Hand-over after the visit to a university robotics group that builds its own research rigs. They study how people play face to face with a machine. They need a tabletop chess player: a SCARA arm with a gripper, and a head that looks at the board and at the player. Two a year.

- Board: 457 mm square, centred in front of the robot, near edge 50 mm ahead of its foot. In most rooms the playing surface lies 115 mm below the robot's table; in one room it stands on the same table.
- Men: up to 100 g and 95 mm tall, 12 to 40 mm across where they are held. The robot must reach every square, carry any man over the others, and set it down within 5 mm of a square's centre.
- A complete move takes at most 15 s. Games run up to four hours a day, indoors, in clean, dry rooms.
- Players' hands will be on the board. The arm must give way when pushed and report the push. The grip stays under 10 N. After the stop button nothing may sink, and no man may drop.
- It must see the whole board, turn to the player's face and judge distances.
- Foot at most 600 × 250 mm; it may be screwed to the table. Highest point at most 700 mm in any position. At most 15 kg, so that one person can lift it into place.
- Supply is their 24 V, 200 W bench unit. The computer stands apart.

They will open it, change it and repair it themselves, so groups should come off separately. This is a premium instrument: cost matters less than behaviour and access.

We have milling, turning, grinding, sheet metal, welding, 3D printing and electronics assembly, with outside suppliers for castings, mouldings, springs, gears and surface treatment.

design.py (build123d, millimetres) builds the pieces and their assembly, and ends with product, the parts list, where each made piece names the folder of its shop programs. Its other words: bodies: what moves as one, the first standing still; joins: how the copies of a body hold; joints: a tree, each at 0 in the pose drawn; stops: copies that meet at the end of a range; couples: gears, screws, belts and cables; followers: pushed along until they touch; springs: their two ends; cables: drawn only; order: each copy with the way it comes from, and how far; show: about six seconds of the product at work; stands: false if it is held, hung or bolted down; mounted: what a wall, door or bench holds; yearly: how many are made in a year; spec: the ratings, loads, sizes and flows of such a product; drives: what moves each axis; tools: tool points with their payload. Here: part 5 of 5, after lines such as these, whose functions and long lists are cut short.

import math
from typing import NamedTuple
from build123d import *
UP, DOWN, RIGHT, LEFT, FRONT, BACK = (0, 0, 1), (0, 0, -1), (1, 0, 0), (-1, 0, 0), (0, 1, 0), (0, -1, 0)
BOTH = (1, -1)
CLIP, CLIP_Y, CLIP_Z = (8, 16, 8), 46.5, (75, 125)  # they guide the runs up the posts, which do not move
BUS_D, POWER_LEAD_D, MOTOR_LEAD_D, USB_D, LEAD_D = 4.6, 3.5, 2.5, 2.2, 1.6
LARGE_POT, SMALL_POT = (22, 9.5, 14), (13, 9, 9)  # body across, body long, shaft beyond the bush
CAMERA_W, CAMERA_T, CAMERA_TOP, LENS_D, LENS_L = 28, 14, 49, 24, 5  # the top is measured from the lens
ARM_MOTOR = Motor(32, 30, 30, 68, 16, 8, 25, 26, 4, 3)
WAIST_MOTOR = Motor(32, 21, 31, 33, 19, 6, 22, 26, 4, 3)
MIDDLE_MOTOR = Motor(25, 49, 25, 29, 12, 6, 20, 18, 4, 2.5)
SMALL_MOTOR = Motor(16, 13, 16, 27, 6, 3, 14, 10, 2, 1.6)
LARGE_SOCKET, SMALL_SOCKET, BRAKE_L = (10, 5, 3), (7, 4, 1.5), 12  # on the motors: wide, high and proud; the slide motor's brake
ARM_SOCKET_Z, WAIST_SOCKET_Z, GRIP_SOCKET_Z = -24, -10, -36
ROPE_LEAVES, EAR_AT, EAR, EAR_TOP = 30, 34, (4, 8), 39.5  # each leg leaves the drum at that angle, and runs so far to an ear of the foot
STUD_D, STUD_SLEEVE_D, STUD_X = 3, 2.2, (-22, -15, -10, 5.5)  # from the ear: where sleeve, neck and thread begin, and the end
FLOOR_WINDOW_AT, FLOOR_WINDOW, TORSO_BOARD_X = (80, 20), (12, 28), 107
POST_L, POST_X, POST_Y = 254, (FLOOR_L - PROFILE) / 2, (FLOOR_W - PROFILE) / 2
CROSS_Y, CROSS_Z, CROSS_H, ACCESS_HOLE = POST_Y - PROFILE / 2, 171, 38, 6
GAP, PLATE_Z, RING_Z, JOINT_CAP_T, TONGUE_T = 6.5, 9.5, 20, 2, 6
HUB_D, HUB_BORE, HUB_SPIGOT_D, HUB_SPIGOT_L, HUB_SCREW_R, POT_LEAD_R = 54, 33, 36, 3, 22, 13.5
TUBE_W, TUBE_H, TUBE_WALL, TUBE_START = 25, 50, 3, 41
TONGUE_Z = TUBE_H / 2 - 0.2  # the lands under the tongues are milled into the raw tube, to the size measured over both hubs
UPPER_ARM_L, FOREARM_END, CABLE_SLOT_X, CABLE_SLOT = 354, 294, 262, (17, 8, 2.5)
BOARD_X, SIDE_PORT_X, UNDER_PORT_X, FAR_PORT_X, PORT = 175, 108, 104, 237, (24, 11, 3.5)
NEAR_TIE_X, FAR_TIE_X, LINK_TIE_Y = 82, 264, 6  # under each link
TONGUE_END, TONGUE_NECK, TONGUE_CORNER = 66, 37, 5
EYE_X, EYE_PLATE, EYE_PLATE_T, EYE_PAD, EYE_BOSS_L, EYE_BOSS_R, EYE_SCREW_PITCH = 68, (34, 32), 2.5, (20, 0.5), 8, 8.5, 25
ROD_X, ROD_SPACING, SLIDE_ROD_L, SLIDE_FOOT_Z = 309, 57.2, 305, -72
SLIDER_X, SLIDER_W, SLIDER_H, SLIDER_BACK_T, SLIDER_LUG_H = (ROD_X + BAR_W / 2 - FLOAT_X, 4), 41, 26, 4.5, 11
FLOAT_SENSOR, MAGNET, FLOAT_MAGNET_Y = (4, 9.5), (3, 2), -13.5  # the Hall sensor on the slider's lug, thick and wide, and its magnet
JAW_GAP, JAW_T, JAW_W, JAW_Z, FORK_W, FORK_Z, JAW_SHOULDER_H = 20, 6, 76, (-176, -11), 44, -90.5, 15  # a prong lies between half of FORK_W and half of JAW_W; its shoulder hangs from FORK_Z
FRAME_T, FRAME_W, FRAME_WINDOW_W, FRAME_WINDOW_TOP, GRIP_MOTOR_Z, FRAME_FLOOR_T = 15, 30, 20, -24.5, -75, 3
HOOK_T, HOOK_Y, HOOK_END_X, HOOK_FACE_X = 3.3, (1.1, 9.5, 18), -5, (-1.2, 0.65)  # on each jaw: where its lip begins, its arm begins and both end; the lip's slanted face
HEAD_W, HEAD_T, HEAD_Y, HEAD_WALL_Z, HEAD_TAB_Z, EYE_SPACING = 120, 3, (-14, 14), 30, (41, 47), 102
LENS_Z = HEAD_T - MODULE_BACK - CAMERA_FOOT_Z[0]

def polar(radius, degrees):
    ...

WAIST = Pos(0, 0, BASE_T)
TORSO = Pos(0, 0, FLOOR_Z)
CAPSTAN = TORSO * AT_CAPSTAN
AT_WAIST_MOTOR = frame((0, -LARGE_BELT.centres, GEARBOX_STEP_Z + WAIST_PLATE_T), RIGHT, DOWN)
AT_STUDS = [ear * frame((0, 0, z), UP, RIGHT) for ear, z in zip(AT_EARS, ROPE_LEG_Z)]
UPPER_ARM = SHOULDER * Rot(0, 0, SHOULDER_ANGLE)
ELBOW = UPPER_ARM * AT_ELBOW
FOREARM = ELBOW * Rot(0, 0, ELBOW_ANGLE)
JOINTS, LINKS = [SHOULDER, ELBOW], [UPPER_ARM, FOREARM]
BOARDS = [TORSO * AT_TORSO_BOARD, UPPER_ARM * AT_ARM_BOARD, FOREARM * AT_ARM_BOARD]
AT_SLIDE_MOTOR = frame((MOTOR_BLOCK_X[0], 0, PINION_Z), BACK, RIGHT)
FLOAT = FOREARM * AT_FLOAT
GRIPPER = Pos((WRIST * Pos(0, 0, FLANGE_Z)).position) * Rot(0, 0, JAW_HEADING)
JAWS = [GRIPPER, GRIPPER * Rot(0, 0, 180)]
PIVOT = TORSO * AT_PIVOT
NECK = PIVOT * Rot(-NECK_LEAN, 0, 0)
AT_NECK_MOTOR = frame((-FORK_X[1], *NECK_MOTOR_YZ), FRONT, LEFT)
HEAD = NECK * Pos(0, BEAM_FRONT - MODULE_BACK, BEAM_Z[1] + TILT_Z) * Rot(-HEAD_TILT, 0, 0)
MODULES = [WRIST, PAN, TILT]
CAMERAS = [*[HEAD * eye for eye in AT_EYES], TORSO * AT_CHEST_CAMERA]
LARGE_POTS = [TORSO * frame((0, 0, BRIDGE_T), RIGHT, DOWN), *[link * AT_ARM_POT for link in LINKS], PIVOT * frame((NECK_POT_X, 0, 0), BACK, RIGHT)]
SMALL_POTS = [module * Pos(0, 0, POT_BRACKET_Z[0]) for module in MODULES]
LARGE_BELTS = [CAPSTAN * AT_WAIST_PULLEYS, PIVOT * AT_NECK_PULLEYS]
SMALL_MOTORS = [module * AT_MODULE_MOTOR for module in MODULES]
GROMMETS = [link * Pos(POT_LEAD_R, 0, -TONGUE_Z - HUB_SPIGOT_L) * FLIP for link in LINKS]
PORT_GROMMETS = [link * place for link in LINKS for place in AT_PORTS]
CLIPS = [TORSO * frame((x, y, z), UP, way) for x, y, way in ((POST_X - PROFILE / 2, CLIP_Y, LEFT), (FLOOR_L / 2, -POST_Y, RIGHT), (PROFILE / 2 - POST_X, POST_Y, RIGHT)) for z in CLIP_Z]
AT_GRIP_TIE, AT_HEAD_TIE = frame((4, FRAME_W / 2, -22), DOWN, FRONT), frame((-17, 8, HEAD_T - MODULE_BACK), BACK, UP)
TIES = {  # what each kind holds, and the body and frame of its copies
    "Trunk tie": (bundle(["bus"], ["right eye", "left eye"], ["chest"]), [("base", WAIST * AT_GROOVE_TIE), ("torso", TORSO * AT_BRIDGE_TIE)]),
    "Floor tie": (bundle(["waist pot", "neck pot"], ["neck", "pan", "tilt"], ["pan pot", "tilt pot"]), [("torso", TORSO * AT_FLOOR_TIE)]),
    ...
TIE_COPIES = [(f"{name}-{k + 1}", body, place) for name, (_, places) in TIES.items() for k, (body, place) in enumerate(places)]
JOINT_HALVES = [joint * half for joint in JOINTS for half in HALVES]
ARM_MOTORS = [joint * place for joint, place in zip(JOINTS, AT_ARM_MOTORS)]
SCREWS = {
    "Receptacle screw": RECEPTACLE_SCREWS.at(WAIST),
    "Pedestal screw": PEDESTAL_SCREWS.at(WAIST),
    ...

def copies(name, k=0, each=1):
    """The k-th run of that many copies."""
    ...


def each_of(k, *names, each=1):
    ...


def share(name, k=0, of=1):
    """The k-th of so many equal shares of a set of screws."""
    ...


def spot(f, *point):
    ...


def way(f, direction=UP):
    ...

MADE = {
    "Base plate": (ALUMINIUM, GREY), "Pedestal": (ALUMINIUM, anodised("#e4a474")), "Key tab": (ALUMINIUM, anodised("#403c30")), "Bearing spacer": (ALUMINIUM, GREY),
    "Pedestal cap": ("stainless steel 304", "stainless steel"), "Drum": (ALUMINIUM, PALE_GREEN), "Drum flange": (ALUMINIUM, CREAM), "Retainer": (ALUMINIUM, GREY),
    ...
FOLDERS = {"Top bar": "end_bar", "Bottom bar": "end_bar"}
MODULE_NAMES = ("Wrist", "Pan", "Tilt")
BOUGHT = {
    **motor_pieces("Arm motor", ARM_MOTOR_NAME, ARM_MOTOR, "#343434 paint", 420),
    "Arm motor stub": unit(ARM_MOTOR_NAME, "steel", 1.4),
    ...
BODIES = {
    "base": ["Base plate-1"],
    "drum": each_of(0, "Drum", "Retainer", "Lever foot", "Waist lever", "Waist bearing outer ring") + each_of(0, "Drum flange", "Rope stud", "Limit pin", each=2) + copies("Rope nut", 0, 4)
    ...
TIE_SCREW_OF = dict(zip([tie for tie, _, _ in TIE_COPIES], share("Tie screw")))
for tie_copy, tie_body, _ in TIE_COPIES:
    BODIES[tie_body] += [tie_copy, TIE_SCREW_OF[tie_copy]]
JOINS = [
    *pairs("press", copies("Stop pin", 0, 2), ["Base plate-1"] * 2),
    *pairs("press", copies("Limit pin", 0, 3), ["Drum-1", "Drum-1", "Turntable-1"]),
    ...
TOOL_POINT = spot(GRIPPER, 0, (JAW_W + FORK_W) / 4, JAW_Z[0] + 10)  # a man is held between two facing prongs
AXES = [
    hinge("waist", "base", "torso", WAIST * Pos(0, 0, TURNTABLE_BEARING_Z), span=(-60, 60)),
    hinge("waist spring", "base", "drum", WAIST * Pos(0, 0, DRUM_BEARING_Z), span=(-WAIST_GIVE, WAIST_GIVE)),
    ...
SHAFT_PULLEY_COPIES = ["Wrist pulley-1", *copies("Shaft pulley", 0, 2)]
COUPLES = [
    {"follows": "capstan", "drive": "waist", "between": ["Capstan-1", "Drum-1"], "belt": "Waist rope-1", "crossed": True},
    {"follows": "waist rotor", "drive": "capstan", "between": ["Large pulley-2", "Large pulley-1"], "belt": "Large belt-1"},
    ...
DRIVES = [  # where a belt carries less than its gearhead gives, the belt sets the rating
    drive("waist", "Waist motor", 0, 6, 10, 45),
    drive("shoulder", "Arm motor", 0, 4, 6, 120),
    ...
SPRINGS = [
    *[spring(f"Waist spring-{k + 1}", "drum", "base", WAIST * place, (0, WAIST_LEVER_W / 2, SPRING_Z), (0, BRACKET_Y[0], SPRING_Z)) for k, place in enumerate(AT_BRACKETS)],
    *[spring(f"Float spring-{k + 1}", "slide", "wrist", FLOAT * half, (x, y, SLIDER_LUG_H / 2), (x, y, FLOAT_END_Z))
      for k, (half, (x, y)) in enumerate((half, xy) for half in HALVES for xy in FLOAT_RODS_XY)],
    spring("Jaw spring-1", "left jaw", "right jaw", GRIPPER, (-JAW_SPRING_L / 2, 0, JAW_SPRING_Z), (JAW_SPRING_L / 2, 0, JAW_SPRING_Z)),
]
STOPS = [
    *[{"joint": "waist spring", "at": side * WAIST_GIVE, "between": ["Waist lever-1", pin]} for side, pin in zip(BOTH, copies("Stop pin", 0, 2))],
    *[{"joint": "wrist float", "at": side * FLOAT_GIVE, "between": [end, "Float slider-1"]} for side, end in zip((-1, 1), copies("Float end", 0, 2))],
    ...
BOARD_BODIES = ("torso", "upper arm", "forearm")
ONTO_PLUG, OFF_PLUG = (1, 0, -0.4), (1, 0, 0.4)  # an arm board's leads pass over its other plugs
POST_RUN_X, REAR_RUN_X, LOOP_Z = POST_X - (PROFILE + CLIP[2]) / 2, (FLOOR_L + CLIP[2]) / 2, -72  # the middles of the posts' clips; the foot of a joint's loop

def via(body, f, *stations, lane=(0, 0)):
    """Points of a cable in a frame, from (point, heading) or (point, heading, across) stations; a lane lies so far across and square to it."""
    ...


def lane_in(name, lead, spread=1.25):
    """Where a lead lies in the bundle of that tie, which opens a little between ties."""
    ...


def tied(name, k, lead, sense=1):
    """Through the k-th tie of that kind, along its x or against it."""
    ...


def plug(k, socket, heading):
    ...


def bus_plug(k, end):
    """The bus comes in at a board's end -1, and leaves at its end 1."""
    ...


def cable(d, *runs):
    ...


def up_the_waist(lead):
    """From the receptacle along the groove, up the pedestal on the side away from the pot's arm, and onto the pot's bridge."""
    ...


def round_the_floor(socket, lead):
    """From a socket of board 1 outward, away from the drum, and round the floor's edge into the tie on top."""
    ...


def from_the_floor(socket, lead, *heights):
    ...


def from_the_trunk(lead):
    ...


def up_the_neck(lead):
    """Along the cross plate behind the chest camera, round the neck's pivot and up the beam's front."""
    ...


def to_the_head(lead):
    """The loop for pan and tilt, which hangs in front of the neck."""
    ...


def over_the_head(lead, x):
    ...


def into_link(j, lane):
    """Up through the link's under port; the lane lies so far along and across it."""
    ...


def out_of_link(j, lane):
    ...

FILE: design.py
def up_the_rear_post(lead, y):
    lane = lane_in("Shoulder tie", lead)
    return (via("torso", TORSO, *[((REAR_RUN_X, y - POST_Y, z), UP) for z in (CLIP_Z[0] - CLIP[0], CLIP_Z[1] + CLIP[0])])
            + via("torso", TORSO, ((REAR_RUN_X + 6, 4 - POST_Y, 184), (0, 0.4, 1), FRONT), lane=lane))


def under_shoulder(lead):
    lane = lane_in("Shoulder tie", lead)
    return (tied("Shoulder tie", 0, lead, -1) + via("torso", TORSO, ((146, 22, 198), (0.7, 1, -0.9), (0.5, 0, -1)), lane=lane)
            + via("upper arm", UPPER_ARM, ((0, 0, LOOP_Z), RIGHT, (0, -1, -0.6)), ((62, -3, -39), (1, 0, 0.7), BACK), lane=lane) + tied("Shoulder tie", 1, lead))


def side_port(j, socket, z=0):
    return via(BOARD_BODIES[j + 1], LINKS[j], ((SIDE_PORT_X, -11, z), (1, 1, 0)), ((SIDE_PORT_X + 28, 6, z + 4), (1, 0, 0.15))) + plug(j + 1, socket, RIGHT)


def joint_sensor_leads(j):
    body, link, under = BOARD_BODIES[j + 1], LINKS[j], -TONGUE_Z - TONGUE_T - LEAD_D
    pot = via(body, link, ((POT_LEAD_R, 0, -17), DOWN), ((POT_LEAD_R, 0, under + 4), DOWN), ((POT_LEAD_R + 5.5, 0, under - 1.5), RIGHT), ((TONGUE_END - 10, 7, under), (1, 0.3, 0)),
              ((NEAR_TIE_X, LINK_TIE_Y + 4.5, under + 2), RIGHT))
    hall = via(body, link, ((EYE_X + 8, -TUBE_W / 2, 0), FRONT), ((EYE_X + 26, 7, 0), RIGHT), ((BOARD_X - 35, 7, -12), (1, 0, -0.3)))
    return [cable(LEAD_D, pot, into_link(j, (-4, 3.3)), via(body, link, ((UNDER_PORT_X + 18, 5.5, -15), RIGHT)), plug(j + 1, "sensor 1", ONTO_PLUG)),
            cable(LEAD_D, hall, plug(j + 1, "sensor 2", ONTO_PLUG))]


def slide_loop(socket, lead):
    """The loop that rolls with the slide, from the tie under the forearm to the one under the slide's foot."""
    lane = lane_in("Slide tie", lead)
    return (plug(2, socket, OFF_PLUG) + out_of_link(1, (-2 * lane[1] - 2, -lane[0])) + tied("Slide tie", 0, lead)
            + via("forearm", FOREARM, ((FAR_TIE_X + 15, -3, -44), DOWN, BACK), ((FAR_TIE_X - 12, -8, -112), (-0.2, 0, -1), BACK), lane=lane)
            + via("slide", FOREARM, ((FAR_TIE_X + 6, -16, -142), (1, -0.3, 0), BACK), ((ROD_X - 18, -23, -112), UP, BACK), ((ROD_X - 17, -25, -91), UP, BACK), lane=lane) + tied("Slide tie", 1, lead))


def over_the_float(socket, lead):
    lane = lane_in("Slide tie", lead)
    return slide_loop(socket, lead) + via("wrist", FLOAT, ((4, -29, -21), RIGHT, BACK), ((19, -25, -7), (0, 0.3, 1), BACK), lane=lane) + tied("Wrist tie", 0, lead)


def slide_motor_lead(d, end, socket, z):
    return cable(d, via("forearm", FOREARM * AT_SLIDE_MOTOR, (end, DOWN)), via("forearm", FOREARM, ((125, -24, 32 + z), (-1, -0.3, -0.5)), ((96 - z, -27, 12 + z), (0, 0.2, -1))),
                 side_port(1, socket, z))


def head_camera_lead(lead, side):
    x = AT_HEAD_TIE.position.X + TIES["Head tie"][0][lead][0]
    return cable(USB_D, from_the_trunk(lead), to_the_head(lead),
                 via("head", HEAD, ((x + side * 10, -4, 21), (side, 0, 0.1)), ((side * (EYE_SPACING - CAMERA_W) / 2, 5, LENS_Z), (side, 0, 0))))


SMALL_MOTOR_END, MIDDLE_MOTOR_END = [(4, 0, -motor.gear_l - motor.can_l - SMALL_SOCKET[2]) for motor in (SMALL_MOTOR, MIDDLE_MOTOR)]
BRAKE_END = (-4, *MIDDLE_MOTOR_END[1:])
ARM_MOTOR_SIDE, WAIST_MOTOR_SIDE = [(motor.gear_d / 2 + LARGE_SOCKET[2], 0, z) for motor, z in ((ARM_MOTOR, ARM_SOCKET_Z), (WAIST_MOTOR, WAIST_SOCKET_Z))]
SMALL_POT_TAGS, LARGE_POT_TAGS = [(d / 2 + 2, 0, 2 - length) for d, length, _ in (SMALL_POT, LARGE_POT)]
GRIP_PORT_Z = GRIP_MOTOR_Z - GRIP_SOCKET_Z
CABLES = [
    # the bus
    cable(BUS_D, up_the_waist("bus"), via("torso", TORSO, ((63, 1, 8), RIGHT), ((79, 18, -2.2), (0.1, 1, -0.65))), tied("Bus tie", 0, "bus"),
          via("torso", TORSO, ((93, 59.5, -12), (1, 0, -0.1)), ((TORSO_BOARD_X, 45, -14.5), BACK)), bus_plug(0, -1)),
    cable(BUS_D, bus_plug(0, 1), via("torso", TORSO, ((121, -51, -15), RIGHT), ((135, -49, -1), UP), ((REAR_RUN_X, 2 - POST_Y, 28), UP)),
          up_the_rear_post("bus", 2), under_shoulder("bus"), into_link(0, (1, -2.1)), bus_plug(1, -1)),
    cable(BUS_D, bus_plug(1, 1), out_of_link(0, (-1.5, -1.5)), tied("Bus tie", 1, "bus"), via("upper arm", UPPER_ARM, ((298, 0, -52), (1, 0.1, -1)), ((342, 18, LOOP_Z - 6), (1, 0.7, 0))),
          via("forearm", FOREARM, ((61, -3, -38.5), (1, 0.1, 0.8))), tied("Bus tie", 2, "bus"), into_link(1, (3, -1.5)), bus_plug(2, -1)),
    # waist, shoulder and elbow
    cable(POWER_LEAD_D, via("torso", CAPSTAN * AT_WAIST_MOTOR, (WAIST_MOTOR_SIDE, RIGHT)),
          via("torso", TORSO, ((-42, -22, 24), (0.6, -0.8, -0.8)), ((-15, 2 - CROSS_Y, 5), RIGHT), ((126, 2 - CROSS_Y, 5), RIGHT), ((139, -46, 22), (0, -0.7, 1))),
          up_the_rear_post("waist", -2.5), under_shoulder("waist"), into_link(0, (-3, 0.5)), plug(1, "motor 1", ONTO_PLUG)),
    cable(LEAD_D, round_the_floor("sensor 1", "waist pot"), via("torso", TORSO, ((88, 2, 9), (-1, -0.5, 0.1)), ((45, -7, 11), LEFT)), via("torso", LARGE_POTS[0], (LARGE_POT_TAGS, LEFT))),
    cable(POWER_LEAD_D, via("torso", ARM_MOTORS[0], (ARM_MOTOR_SIDE, RIGHT)), via("torso", TORSO, ((145, 30, 289), BACK), ((140, -8, 272), (0, -0.7, -1)), ((139, -24, 232), DOWN)),
          under_shoulder("shoulder"), into_link(0, (3, 2.3)), plug(1, "motor 2", ONTO_PLUG)),
    cable(POWER_LEAD_D, plug(1, "motor 3", RIGHT), via("upper arm", UPPER_ARM, ((CABLE_SLOT_X - 22, 0, 8), RIGHT), ((CABLE_SLOT_X, 0, TUBE_H / 2 - 1.5), (0.8, 0, 1)),
                                                        ((295, -2, 37), RIGHT), ((UPPER_ARM_L - 14, -8, 37), RIGHT)), via("upper arm", ARM_MOTORS[1], (ARM_MOTOR_SIDE, LEFT))),
    *joint_sensor_leads(0), *joint_sensor_leads(1),
    # slide, wrist and gripper
    slide_motor_lead(MOTOR_LEAD_D, MIDDLE_MOTOR_END, "motor 1", 1.5), slide_motor_lead(LEAD_D, BRAKE_END, "brake", -1.5),
    cable(LEAD_D, slide_loop("sensor 4", "float"), via("slide", FLOAT, ((-6, -23, -11.5), RIGHT), ((4, -27, -5), (0.5, -0.1, 1)), ((SLIDER_X[1] + FLOAT_SENSOR[0] / 2, -SLIDER_W / 2, 0), FRONT))),
    cable(MOTOR_LEAD_D, over_the_float("motor 3", "wrist"), via("wrist", FLOAT, ((21, -13, 32), (0.3, 0.7, 1)), ((27, 5, 40), (0.2, 1, -0.2))), via("wrist", SMALL_MOTORS[0], (SMALL_MOTOR_END, UP))),
    cable(LEAD_D, over_the_float("sensor 5", "wrist pot"), via("wrist", FLOAT, ((32, -17, 27), (1, 0.3, 0.2)), ((46, -7, 26.5), FRONT)), via("wrist", SMALL_POTS[0], (SMALL_POT_TAGS, LEFT))),
    cable(MOTOR_LEAD_D, over_the_float("motor 2", "grip"), via("wrist", FLOAT, ((26, -29, 23), (0.6, -1, 0)), ((36, -42, 6), (0.5, -0.3, -1))),
          via("gripper", GRIPPER, ((0, 56, 22), DOWN), ((-2, 32, -7), (0, -1, -0.35))), tied("Grip tie", 0, "grip"),
          via("gripper", GRIPPER, ((-1, FRAME_W / 2 + 4, GRIP_PORT_Z + 7), DOWN), ((0, SMALL_MOTOR.gear_d / 2 + SMALL_SOCKET[2], GRIP_PORT_Z), BACK))),
    # neck and head
    cable(MOTOR_LEAD_D, from_the_floor("motor 1", "neck", 180), via("torso", PIVOT * AT_NECK_MOTOR, (MIDDLE_MOTOR_END, UP))),
    cable(LEAD_D, round_the_floor("sensor 2", "neck pot"),
          via("torso", TORSO, ((84, 24, 12), (-1, 0.7, 0.5)), ((52, 38, 32), (-0.8, 1, 0.3)), ((15, POST_Y, 21), LEFT), ((-85, POST_Y, 21), LEFT), ((-POST_RUN_X, POST_Y, 34), UP),
              ((-POST_RUN_X, POST_Y, CLIP_Z[1] + CLIP[0]), UP), ((-90, 42, 168), (0.5, 0, 1))),
          via("torso", LARGE_POTS[3], (LARGE_POT_TAGS, (-1, 0, 0.6)))),
    cable(MOTOR_LEAD_D, from_the_floor("motor 2", "pan"), up_the_neck("pan"), via("neck", SMALL_MOTORS[1], (SMALL_MOTOR_END, UP))),
    cable(LEAD_D, from_the_floor("sensor 3", "pan pot"), up_the_neck("pan pot"), via("neck", NECK, ((-2, 42, 183), (0, 0.3, 1))), via("neck", SMALL_POTS[1], (SMALL_POT_TAGS, LEFT))),
    cable(MOTOR_LEAD_D, from_the_floor("motor 3", "tilt"), over_the_head("tilt", -8), via("head", HEAD, ((-48, -20, 8), DOWN)), via("head", SMALL_MOTORS[2], (SMALL_MOTOR_END, UP))),
    cable(LEAD_D, from_the_floor("sensor 4", "tilt pot"), over_the_head("tilt pot", -13), via("head", HEAD, ((-53, -18, -5), (0, 0.4, -1)), ((-47, -6, -17), (0.3, 1, 0))),
          via("head", SMALL_POTS[2], (SMALL_POT_TAGS, LEFT))),
    # the cameras
    head_camera_lead("right eye", 1), head_camera_lead("left eye", -1),
    cable(USB_D, from_the_trunk("chest"), via("torso", CAMERAS[2], ((CAMERA_W / 2, CAMERA_T / 2, 20), LEFT))),
]


# ---------------------------------------------------------------- order of assembly
def put(what, f=Pos(), direction=UP, travel=30):
    return {"put": [what] if isinstance(what, str) else what, "from": way(f, direction), "travel": travel}


def start(what):
    return {"put": [what] if isinstance(what, str) else what}


def screw_in(name, k=0, of=1):
    screw = SCREWS[name]
    return put(share(name, k, of), screw.places[k * len(screw.places) // of], UP, screw.length + 6)


def aside(name, steps, f=Pos(), direction=UP, travel=40):
    """Builds a group on the bench, then puts it on."""
    return [{"group": name, "steps": steps}, put(f"@{name}", f, direction, travel)]


def rings(piece, k):
    return each_of(k, f"{piece} inner ring", f"{piece} outer ring")


def with_shaft(piece, k=0):
    return each_of(k, piece, f"{piece} shaft")


def wound(copy):
    return {"put": [copy], "in_place": "wound"}


def grommet(k):
    return put(copies("Grommet", k), GROMMETS[k], UP, 8)


def pot_steps(piece, k, f):
    return [put(with_shaft(piece, k), f, DOWN, 25), put(copies("Pot nut", k + 4 * (piece == "Small pot")), f, UP, 25)]


def belt_steps(belt, first, second, f):
    """The belt is looped round both loose pulleys, and the three slide onto the shafts together."""
    return aside(f"{belt} with pulleys", [start(first), put(second, f), wound(belt)], f, UP, 35)


def tie_steps(*names):
    places = {tie: place for tie, _, place in TIE_COPIES}
    return [step for tie in names for step in (put(tie, places[tie], UP, 10), put(TIE_SCREW_OF[tie], places[tie], UP, 10))]


def board_steps(k):
    return [start(copies("Axis board", k)), put(copies("Board spacer", k, 4), BOARDS[k], DOWN, 10)]


def joint_half_steps(j, lower):
    """The bearing goes onto its hub on the bench; a sleeve on its outer ring then presses both into the joint's ring, so that no press acts through its balls."""
    k, hub = 2 * j + lower, copies("Sensor hub" if lower else "Motor hub", j)
    half = JOINT_HALVES[k]
    hub_steps = [start(hub), put(rings("Joint bearing", k), half, DOWN), *([grommet(j), *pot_steps("Large pot", j + 1, LARGE_POTS[j + 1])] if lower else [])]
    return [start(copies("Inner plate", k)), *([put(rings("Tail bearing", j), half, DOWN)] if lower else []), put(copies("Joint ring", k), half), screw_in("Inner plate screw", k, 4),
            *aside(f"hub {k + 1}", hub_steps, half), put(copies("Joint cap", k), half), screw_in("Joint cap screw", k, 4), put(copies("Tongue", k), half), screw_in("Hub screw", k, 4)]


def joint_steps(j):
    link = LINKS[j]
    lever = [start(copies("Spring lever", j)), put(copies("Lever magnet", j), link, RIGHT, 10), put(copies("Spring rod", j), link, LEFT, 175)]
    return [*joint_half_steps(j, 0), put(with_shaft("Arm motor", j) + copies("Arm motor stub", j), travel=50), screw_in("Arm motor screw", j, 2),
            *aside(f"lever {j + 1}", lever, direction=DOWN), screw_in("Lever set screw", j, 2), *aside(f"lower half {j + 1}", joint_half_steps(j, 1), direction=DOWN)]


def mount_steps(j, piece, pin):
    steps = [start(f"{piece}-1"), put(copies(pin, 0, 2), JOINTS[j], RIGHT, 25), put(copies("Pot arm pin", j), direction=DOWN)]
    return aside(piece, steps, JOINTS[j], LEFT)


def pot_arm_steps(j):
    return [put(copies("Pot arm", j), direction=DOWN), screw_in("Pot arm set screw", j, 2)]


def link_steps(j, tube):
    link = LINKS[j]
    hatch = [*board_steps(j + 1), put(copies("Board cover", j), link, BACK), screw_in("Arm board screw", j, 2)]
    steps = [start(tube), *[put(copies("Port grommet", k), PORT_GROMMETS[k], UP, 8) for k in range(3 * j, 3 * j + 3)], put(copies("Hall sensor", j), link, BACK),
             screw_in("Hall sensor screw", j, 2), *aside(f"eye {j + 1}", [start(copies("Eye bracket", j)), put(copies("Eye bearing", j), link, RIGHT)], link, FRONT), screw_in("Eye screw", j, 2)]
    return [*aside(f"link {j + 1}", steps, link, RIGHT, 110), screw_in("Tongue screw", 2 * j, 4), screw_in("Tongue screw", 2 * j + 1, 4),
            *aside(f"board {j + 2}", hatch, link, BACK), screw_in("Cover screw", j, 2)]


def module_steps(m, *before_shaft):
    module = MODULES[m]
    if m:
        (upper, lower), coupling, pulley_screw = copies("Shaft spacer", m - 1, 2), copies("Coupling", m - 1), screw_in("Shaft pulley set screw", m - 1, 2)
        first = [start(copies("Module shaft", m - 1)), put(rings("Small bearing", 2 * m - 2), module)]  # pressed on to a gauge, on the bench
        shaft = [start(copies("Module block", m - 1)), *before_shaft, *aside(f"module shaft {m}", first, module),
                 put(rings("Small bearing", 2 * m - 1), module, DOWN)]  # a sleeve bears on both its rings, and the anvil on the block and the shaft's end
    else:
        (upper, lower), coupling, pulley_screw = copies("Thrust washer", 0, 2), "Wrist coupling-1", screw_in("Wrist pulley set screw")
        shaft = [start("Wrist block-1"), put("Needle bearing-1", module), put("Needle bearing-2", module, DOWN), put("Wrist shaft-1", module, UP, 40)]
    motor = [start(copies("Module plate", m)), put(with_shaft("Small motor", m), module, DOWN), screw_in("Module motor screw", m, 3)]
    return [*shaft, put(upper, module), put(lower, module, DOWN), put(coupling, module, DOWN), screw_in("Coupling set screw", m, 3),
            *aside(f"module motor {m + 1}", motor, module, UP, 75), screw_in("Module plate screw", m, 3),
            *belt_steps(f"{MODULE_NAMES[m]} belt-1", SHAFT_PULLEY_COPIES[m], copies("Motor pulley", m), module), pulley_screw, screw_in("Motor pulley set screw", m, 3),
            *aside(f"module pot {m + 1}", [start(copies("Pot bracket", m)), *pot_steps("Small pot", m, SMALL_POTS[m])], module, DOWN), screw_in("Pot set screw", m, 3)]


def jaw_step(k):
    """A jaw is lifted with its hook behind the drive pin, and swung up against the spring."""
    jaw = JAWS[k]
    swing = {"at": spot(jaw, HOOK_FACE_X[0], 0, FORK_Z + HOOK_T), "axis": way(jaw, FRONT), "angle": 10}
    return {"put": [("Right jaw-1", "Left jaw-1")[k]], "turn": swing, "path": [way(jaw, (0, 0, -6)), way(jaw, (30, 0, 0))]}


def stud_steps(k):
    """A stud is crimped onto the rope's end and goes through its ear with the lock nut on it; the other nut draws it tight."""
    stud, (outer, inner) = WAIST * AT_STUDS[k], copies("Rope nut", k, 2)
    back, out = Vector(way(stud, DOWN)) * (STUD_X[3] + EAR[0] / 2 + 0.5), Vector(*polar(30, BOTH[k] * ROPE_LEAVES))
    return [{"group": f"stud {k + 1}", "steps": [start(copies("Rope stud", k)), put(inner, stud, UP, 15)]}, {"put": [f"@stud {k + 1}"], "path": [list(back), list(out)]}, put(outer, stud, UP, 20)]


def slot_nut_steps(name, k):
    """The nuts are started on their screws, and go down the posts' slots with the plate."""
    return [screw_in(name), put(copies("Slot nut", k, 4), SCREWS[name].places[0], DOWN, 15)]


def side_steps(k, plate):
    guides = [step for g in (2 * k, 2 * k + 1) for step in aside(f"guide {g + 1}", [start(copies("Guide block", g)), put(copies("Ball bush", g))], FOREARM, RIGHT)]
    return [*aside(f"side {k + 1}", [start(plate), *guides, screw_in("Guide screw", k, 2)], FOREARM, (FRONT, BACK)[k]), screw_in("Side plate screw", k, 2)]


DRUM_STEPS = [
    start("Drum-1"), put(copies("Limit pin", 0, 2), direction=DOWN, travel=35), put(rings("Waist bearing", 0)), put("Retainer-1"), screw_in("Retainer screw"),
    put("Drum flange-1"), screw_in("Drum flange screw", 0, 2), put("Drum flange-2", direction=DOWN), screw_in("Drum flange screw", 1, 2),
    *aside("waist lever", [start("Lever foot-1"), put("Waist lever-1", direction=RIGHT), screw_in("Waist lever screw")], direction=RIGHT), screw_in("Foot screw"),
]
TORSO_STEPS = [
    start("Floor plate-1"), put(rings("Flanged bearing", 2), direction=DOWN), put("Capstan-1", direction=DOWN, travel=40),
    *aside("hanger", [start("Capstan hanger-1"), put(rings("Capstan bearing", 0))], direction=DOWN, travel=60), screw_in("Hanger screw"),
    put("Large pulley-1"), screw_in("Large pulley set screw", 0, 4), put(rings("Capstan bearing", 1)), put("Gearbox block-1"),
    *aside("waist motor", [start("Waist motor plate-1"), put(with_shaft("Waist motor")), screw_in("Waist motor screw"),
                           put("Large pulley-2", direction=DOWN), screw_in("Large pulley set screw", 1, 4)]),
    wound("Large belt-1"),  # it goes in on the motor's pulley, and over the capstan's free top end while the loose motor stands 5 nearer; it is changed the same way
    screw_in("Waist motor plate screw"), put("Gearbox lid-1"), screw_in("Gearbox screw"),
    *aside("board 1", board_steps(0), direction=DOWN), screw_in("Torso board screw"), *tie_steps("Bus tie-1", "Floor tie-1"),
    put(copies("Rail", 0, 2)), put(copies("Post", 0, 4)), screw_in("Post screw"),
]
SLIDE_DRIVE_STEPS = [
    start("Motor block-1"), put(with_shaft("Slide motor"), FOREARM, LEFT), screw_in("Slide motor screw"),
    *aside("pinion shaft", [start("Bearing block-1"), put(rings("Pinion bearing", 0), FOREARM, LEFT), put("Pinion shaft-1", FOREARM, LEFT, 40)], FOREARM, RIGHT),  # pressed before it meets the motor
    screw_in("Sleeve set screw"), put("Pinion-1", FOREARM, RIGHT), screw_in("Pinion set screw"),
]
RACK_STEPS = [start("Rack-1"), put("Rack strip-1", FOREARM, FRONT), screw_in("Strip screw"), put(copies("Rack tee", 0, 2), FOREARM, BACK), screw_in("Stop screw"), screw_in("Rack screw")]
BOTTOM_BAR_STEPS = [start("Bottom bar-1"), put(copies("Wrist pin", 0, 2), FLOAT, RIGHT, 10)]
SLIDER_STEPS = [
    start("Float slider-1"), put("Float sensor-1", FLOAT, RIGHT), screw_in("Float sensor screw"),
    put("Float carriage-1", FLOAT, RIGHT), screw_in("Carriage screw"),
]
WRIST_STEPS = [
    start("Wrist plate-1"), put(copies("Wrist pin", 1, 2), FLOAT, RIGHT, 10), put("Magnet-1", FLOAT, LEFT, 10), put("Float end-2", FLOAT, LEFT), screw_in("Float end screw", 1, 2),
    *aside("wrist module", module_steps(0), FLOAT, RIGHT), screw_in("Wrist module screw"), put("Float rail-1", FLOAT, LEFT), screw_in("Wrist block screw"), screw_in("Float rail screw"),
    *aside("slider", SLIDER_STEPS, travel=60),  # the carriage runs from its keeper onto the rail's end
    put("Float end-1", FLOAT, LEFT), screw_in("Float end screw", 0, 2),
    put(["Float spring-1", "Float spring-4"], FLOAT, FRONT), put(["Float spring-2", "Float spring-3"], FLOAT, BACK), put(copies("Float rod", 0, 2), travel=65),
]
GRIPPER_STEPS = [
    start("Gripper frame-1"), put("Cam pin-2", direction=DOWN, travel=10), put(with_shaft("Grip motor"), GRIPPER, RIGHT), screw_in("Grip motor screw"),
    *aside("cam", [start("Cam-1"), put("Cam pin-1", travel=10), put(copies("Drive pin", 0, 2), direction=DOWN, travel=10)], direction=DOWN), screw_in("Cam set screw"),
    put("Jaw spring-1", GRIPPER, RIGHT), jaw_step(0), jaw_step(1), put(copies("Jaw pin", 0, 2), GRIPPER, FRONT, 60),
    put("Gripper disc-1"), screw_in("Frame screw"), put("Wrist flange-1"), screw_in("Flange screw"),
]
NECK_STEPS = [
    start("Neck fork-1"), *[{"put": rings("Flanged bearing", k), "path": [[-side * 7, 0, 0], [0, 30, 0]]} for k, side in enumerate(BOTH)],
    put("Neck hub-1", direction=FRONT), put("Neck shaft-1", direction=LEFT, travel=45), put("Neck pin-1", NECK),
    *aside("neck motor", [start("Neck motor plate-1"), put(with_shaft("Neck motor"), direction=RIGHT), screw_in("Neck motor screw")], direction=UP), screw_in("Neck plate screw"),
    *belt_steps("Large belt-2", "Large pulley-3", "Large pulley-4", LARGE_BELTS[1]), screw_in("Large pulley set screw", 2, 4), screw_in("Large pulley set screw", 3, 4),
]
NECK_POT_STEPS = [
    *aside("neck pot bracket", [start("Neck pot bracket-1"), put("Neck pot pin-1", direction=LEFT, travel=10)], direction=LEFT), screw_in("Neck pot screw"),
    *aside("neck pot", [start("Neck pot arm-1"), *pot_steps("Large pot", 3, LARGE_POTS[3])], direction=LEFT), screw_in("Neck shaft set screw"),
]
HEAD_STEPS = [
    *module_steps(2, put("Pan link-1", NECK, DOWN)), screw_in("Link set screw", 1, 2), put("Camera bar-1", HEAD), screw_in("Tilt module screw"),
    put(copies("Camera", 0, 2), HEAD, FRONT), screw_in("Head camera screw"),
]
ORDER = [
    start("Base plate-1"), put("Receptacle-1", direction=RIGHT), screw_in("Receptacle screw"), *tie_steps("Trunk tie-1"), put(copies("Stop pin", 0, 2)),
    *aside("pedestal", [start("Pedestal-1"), put("Waist pot pin-1", travel=60)]), screw_in("Pedestal screw"), put("Key tab-1"), screw_in("Tab screw"),
    *aside("drum", DRUM_STEPS, travel=60), put("Bearing spacer-1", travel=40), *aside("turntable", [start("Turntable-1"), put("Limit pin-3"), put(rings("Waist bearing", 1))]),
    put("Pedestal cap-1"), screw_in("Pedestal cap screw"),
    put(copies("Spring bracket", 0, 2)), screw_in("Bracket screw"), put(copies("Waist spring", 0, 2)), put("Guide rod-1", direction=BACK, travel=110), screw_in("Bracket set screw"),
    *aside("torso", TORSO_STEPS, travel=70), screw_in("Turntable screw"),
    wound("Waist rope-1"),  # its ball goes into the capstan's pocket, and each bare end two and a half times round, through the 1.6 gap to the drum at its own height
    *stud_steps(0), *stud_steps(1),
    *aside("waist pot", [start("Pot bridge-1"), *pot_steps("Large pot", 0, LARGE_POTS[0]), put("Waist pot arm-1", direction=DOWN), screw_in("Waist pot set screw")]), screw_in("Bridge screw"),
    *aside("shoulder plate", [start("Shoulder plate-1"), *slot_nut_steps("Shoulder plate screw", 1)], travel=100),
    *aside("chest", [start("Cross plate-1"), put("Camera strap-1", direction=FRONT), screw_in("Strap screw"), put("Camera-3", direction=FRONT), screw_in("Chest camera screw"),
                     *aside("neck drive", NECK_STEPS, direction=FRONT), screw_in("Fork screw"), *NECK_POT_STEPS, *slot_nut_steps("Cross plate screw", 0)], travel=170),
    *aside("neck", [start("Neck beam-1"), *aside("pan module", module_steps(1), NECK, FRONT), screw_in("Pan module screw"), *aside("head", HEAD_STEPS, NECK), screw_in("Link set screw", 0, 2)], NECK, FRONT),
    screw_in("Beam screw"),
    *aside("shoulder", [*joint_steps(0), *mount_steps(0, "Shoulder block", "Shoulder pin"), *pot_arm_steps(0)], direction=RIGHT), screw_in("Ring screw", 0, 2), *link_steps(0, "Upper arm tube-1"),
    *aside("elbow", [*joint_steps(1), *mount_steps(1, "Elbow block", "Elbow pin"), screw_in("Ring screw", 1, 2), *pot_arm_steps(1)], ELBOW, RIGHT, 60),
    screw_in("Plug screw", 0, 2), screw_in("Plug screw", 1, 2), *link_steps(1, "Forearm tube-1"),
    *aside("slide drive", SLIDE_DRIVE_STEPS), *side_steps(0, "Left side plate-1"), *side_steps(1, "Right side plate-1"), *aside("rack", RACK_STEPS, FOREARM, RIGHT),
    put("Top bar-1"), screw_in("Tee screw", 0, 2), *aside("bottom bar", BOTTOM_BAR_STEPS, direction=DOWN), screw_in("Tee screw", 1, 2),
    put(copies("Slide rod", 0, 2), travel=310), screw_in("Clamp screw"),
    *aside("wrist", [*WRIST_STEPS, *aside("gripper", GRIPPER_STEPS, direction=DOWN), screw_in("Flange set screw")], FOREARM, RIGHT), screw_in("Slider screw"),
    *[put(copies("Cable clip", k), place, UP, 10) for k, place in enumerate(CLIPS)],
    *tie_steps(*[tie for tie in TIE_SCREW_OF if tie not in ("Trunk tie-1", "Bus tie-1", "Floor tie-1")]),
]

product = {
    "name": "Chess-playing SCARA robot",
    "yearly": 2,
    "pieces": {**{name: {"folder": FOLDERS.get(name, name.lower().replace(" ", "_")), "material": material, "finish": finish} for name, (material, finish) in MADE.items()}, **BOUGHT},
    "bodies": BODIES,
    "joins": JOINS,
    "joints": AXES,
    "couples": COUPLES,
    "followers": [{"joint": name, "between": [jaw, "Cam-1"], "toward": -1} for name, jaw in (("right jaw", "Right jaw-1"), ("left jaw", "Left jaw-1"))],
    "springs": SPRINGS,
    "stops": STOPS,
    "drives": DRIVES,
    "tools": [{"on": "Gripper frame-1", "at": TOOL_POINT, "payload_kg": 0.1}],
    "cables": CABLES,
    "order": ORDER,
    "show": [
        {"move": {"neck lean": 20, "head pan": -25, "head tilt": 20, "lift": 24, "grip": 70}, "seconds": 0.9},
        {"move": {"shoulder": -5, "elbow": 45, "wrist roll": -40, "head pan": 0}, "seconds": 1},
        {"move": {"lift": -20}, "seconds": 0.4},
        {"move": {"grip": -12}, "seconds": 0.4},
        {"move": {"lift": 24}, "seconds": 0.4},
        {"move": {"waist": 20, "shoulder": 15, "elbow": 20, "wrist roll": -55, "head pan": 20}, "seconds": 1.1},
        {"move": {"lift": -20}, "seconds": 0.4},
        {"move": {"grip": 70}, "seconds": 0.4},
        {"move": {"lift": 24}, "seconds": 0.4},
        {"move": {"waist": 0, "shoulder": -60, "elbow": 75, "wrist roll": 0, "neck lean": 0, "head pan": 0, "head tilt": 0}, "seconds": 1.3},
    ],
    "stands": False,  # the arm reaches far past the base, which is bolted to the table through its grid of holes
    "mounted": ["Base plate-1"],
    "spec": {"grams": 12300, "volts": 24, "watts": 200,
             "loads": [{"on": "Right jaw-1", "newtons": 17, "way": way(FOREARM, FRONT), "at": TOOL_POINT},  # the prongs against something, at the elbow's peak torque
                       {"on": "Right jaw-1", "newtons": 39, "way": way(FOREARM, LEFT), "at": TOOL_POINT}]},  # and at the shoulder's, on its shortest lever of 155
}
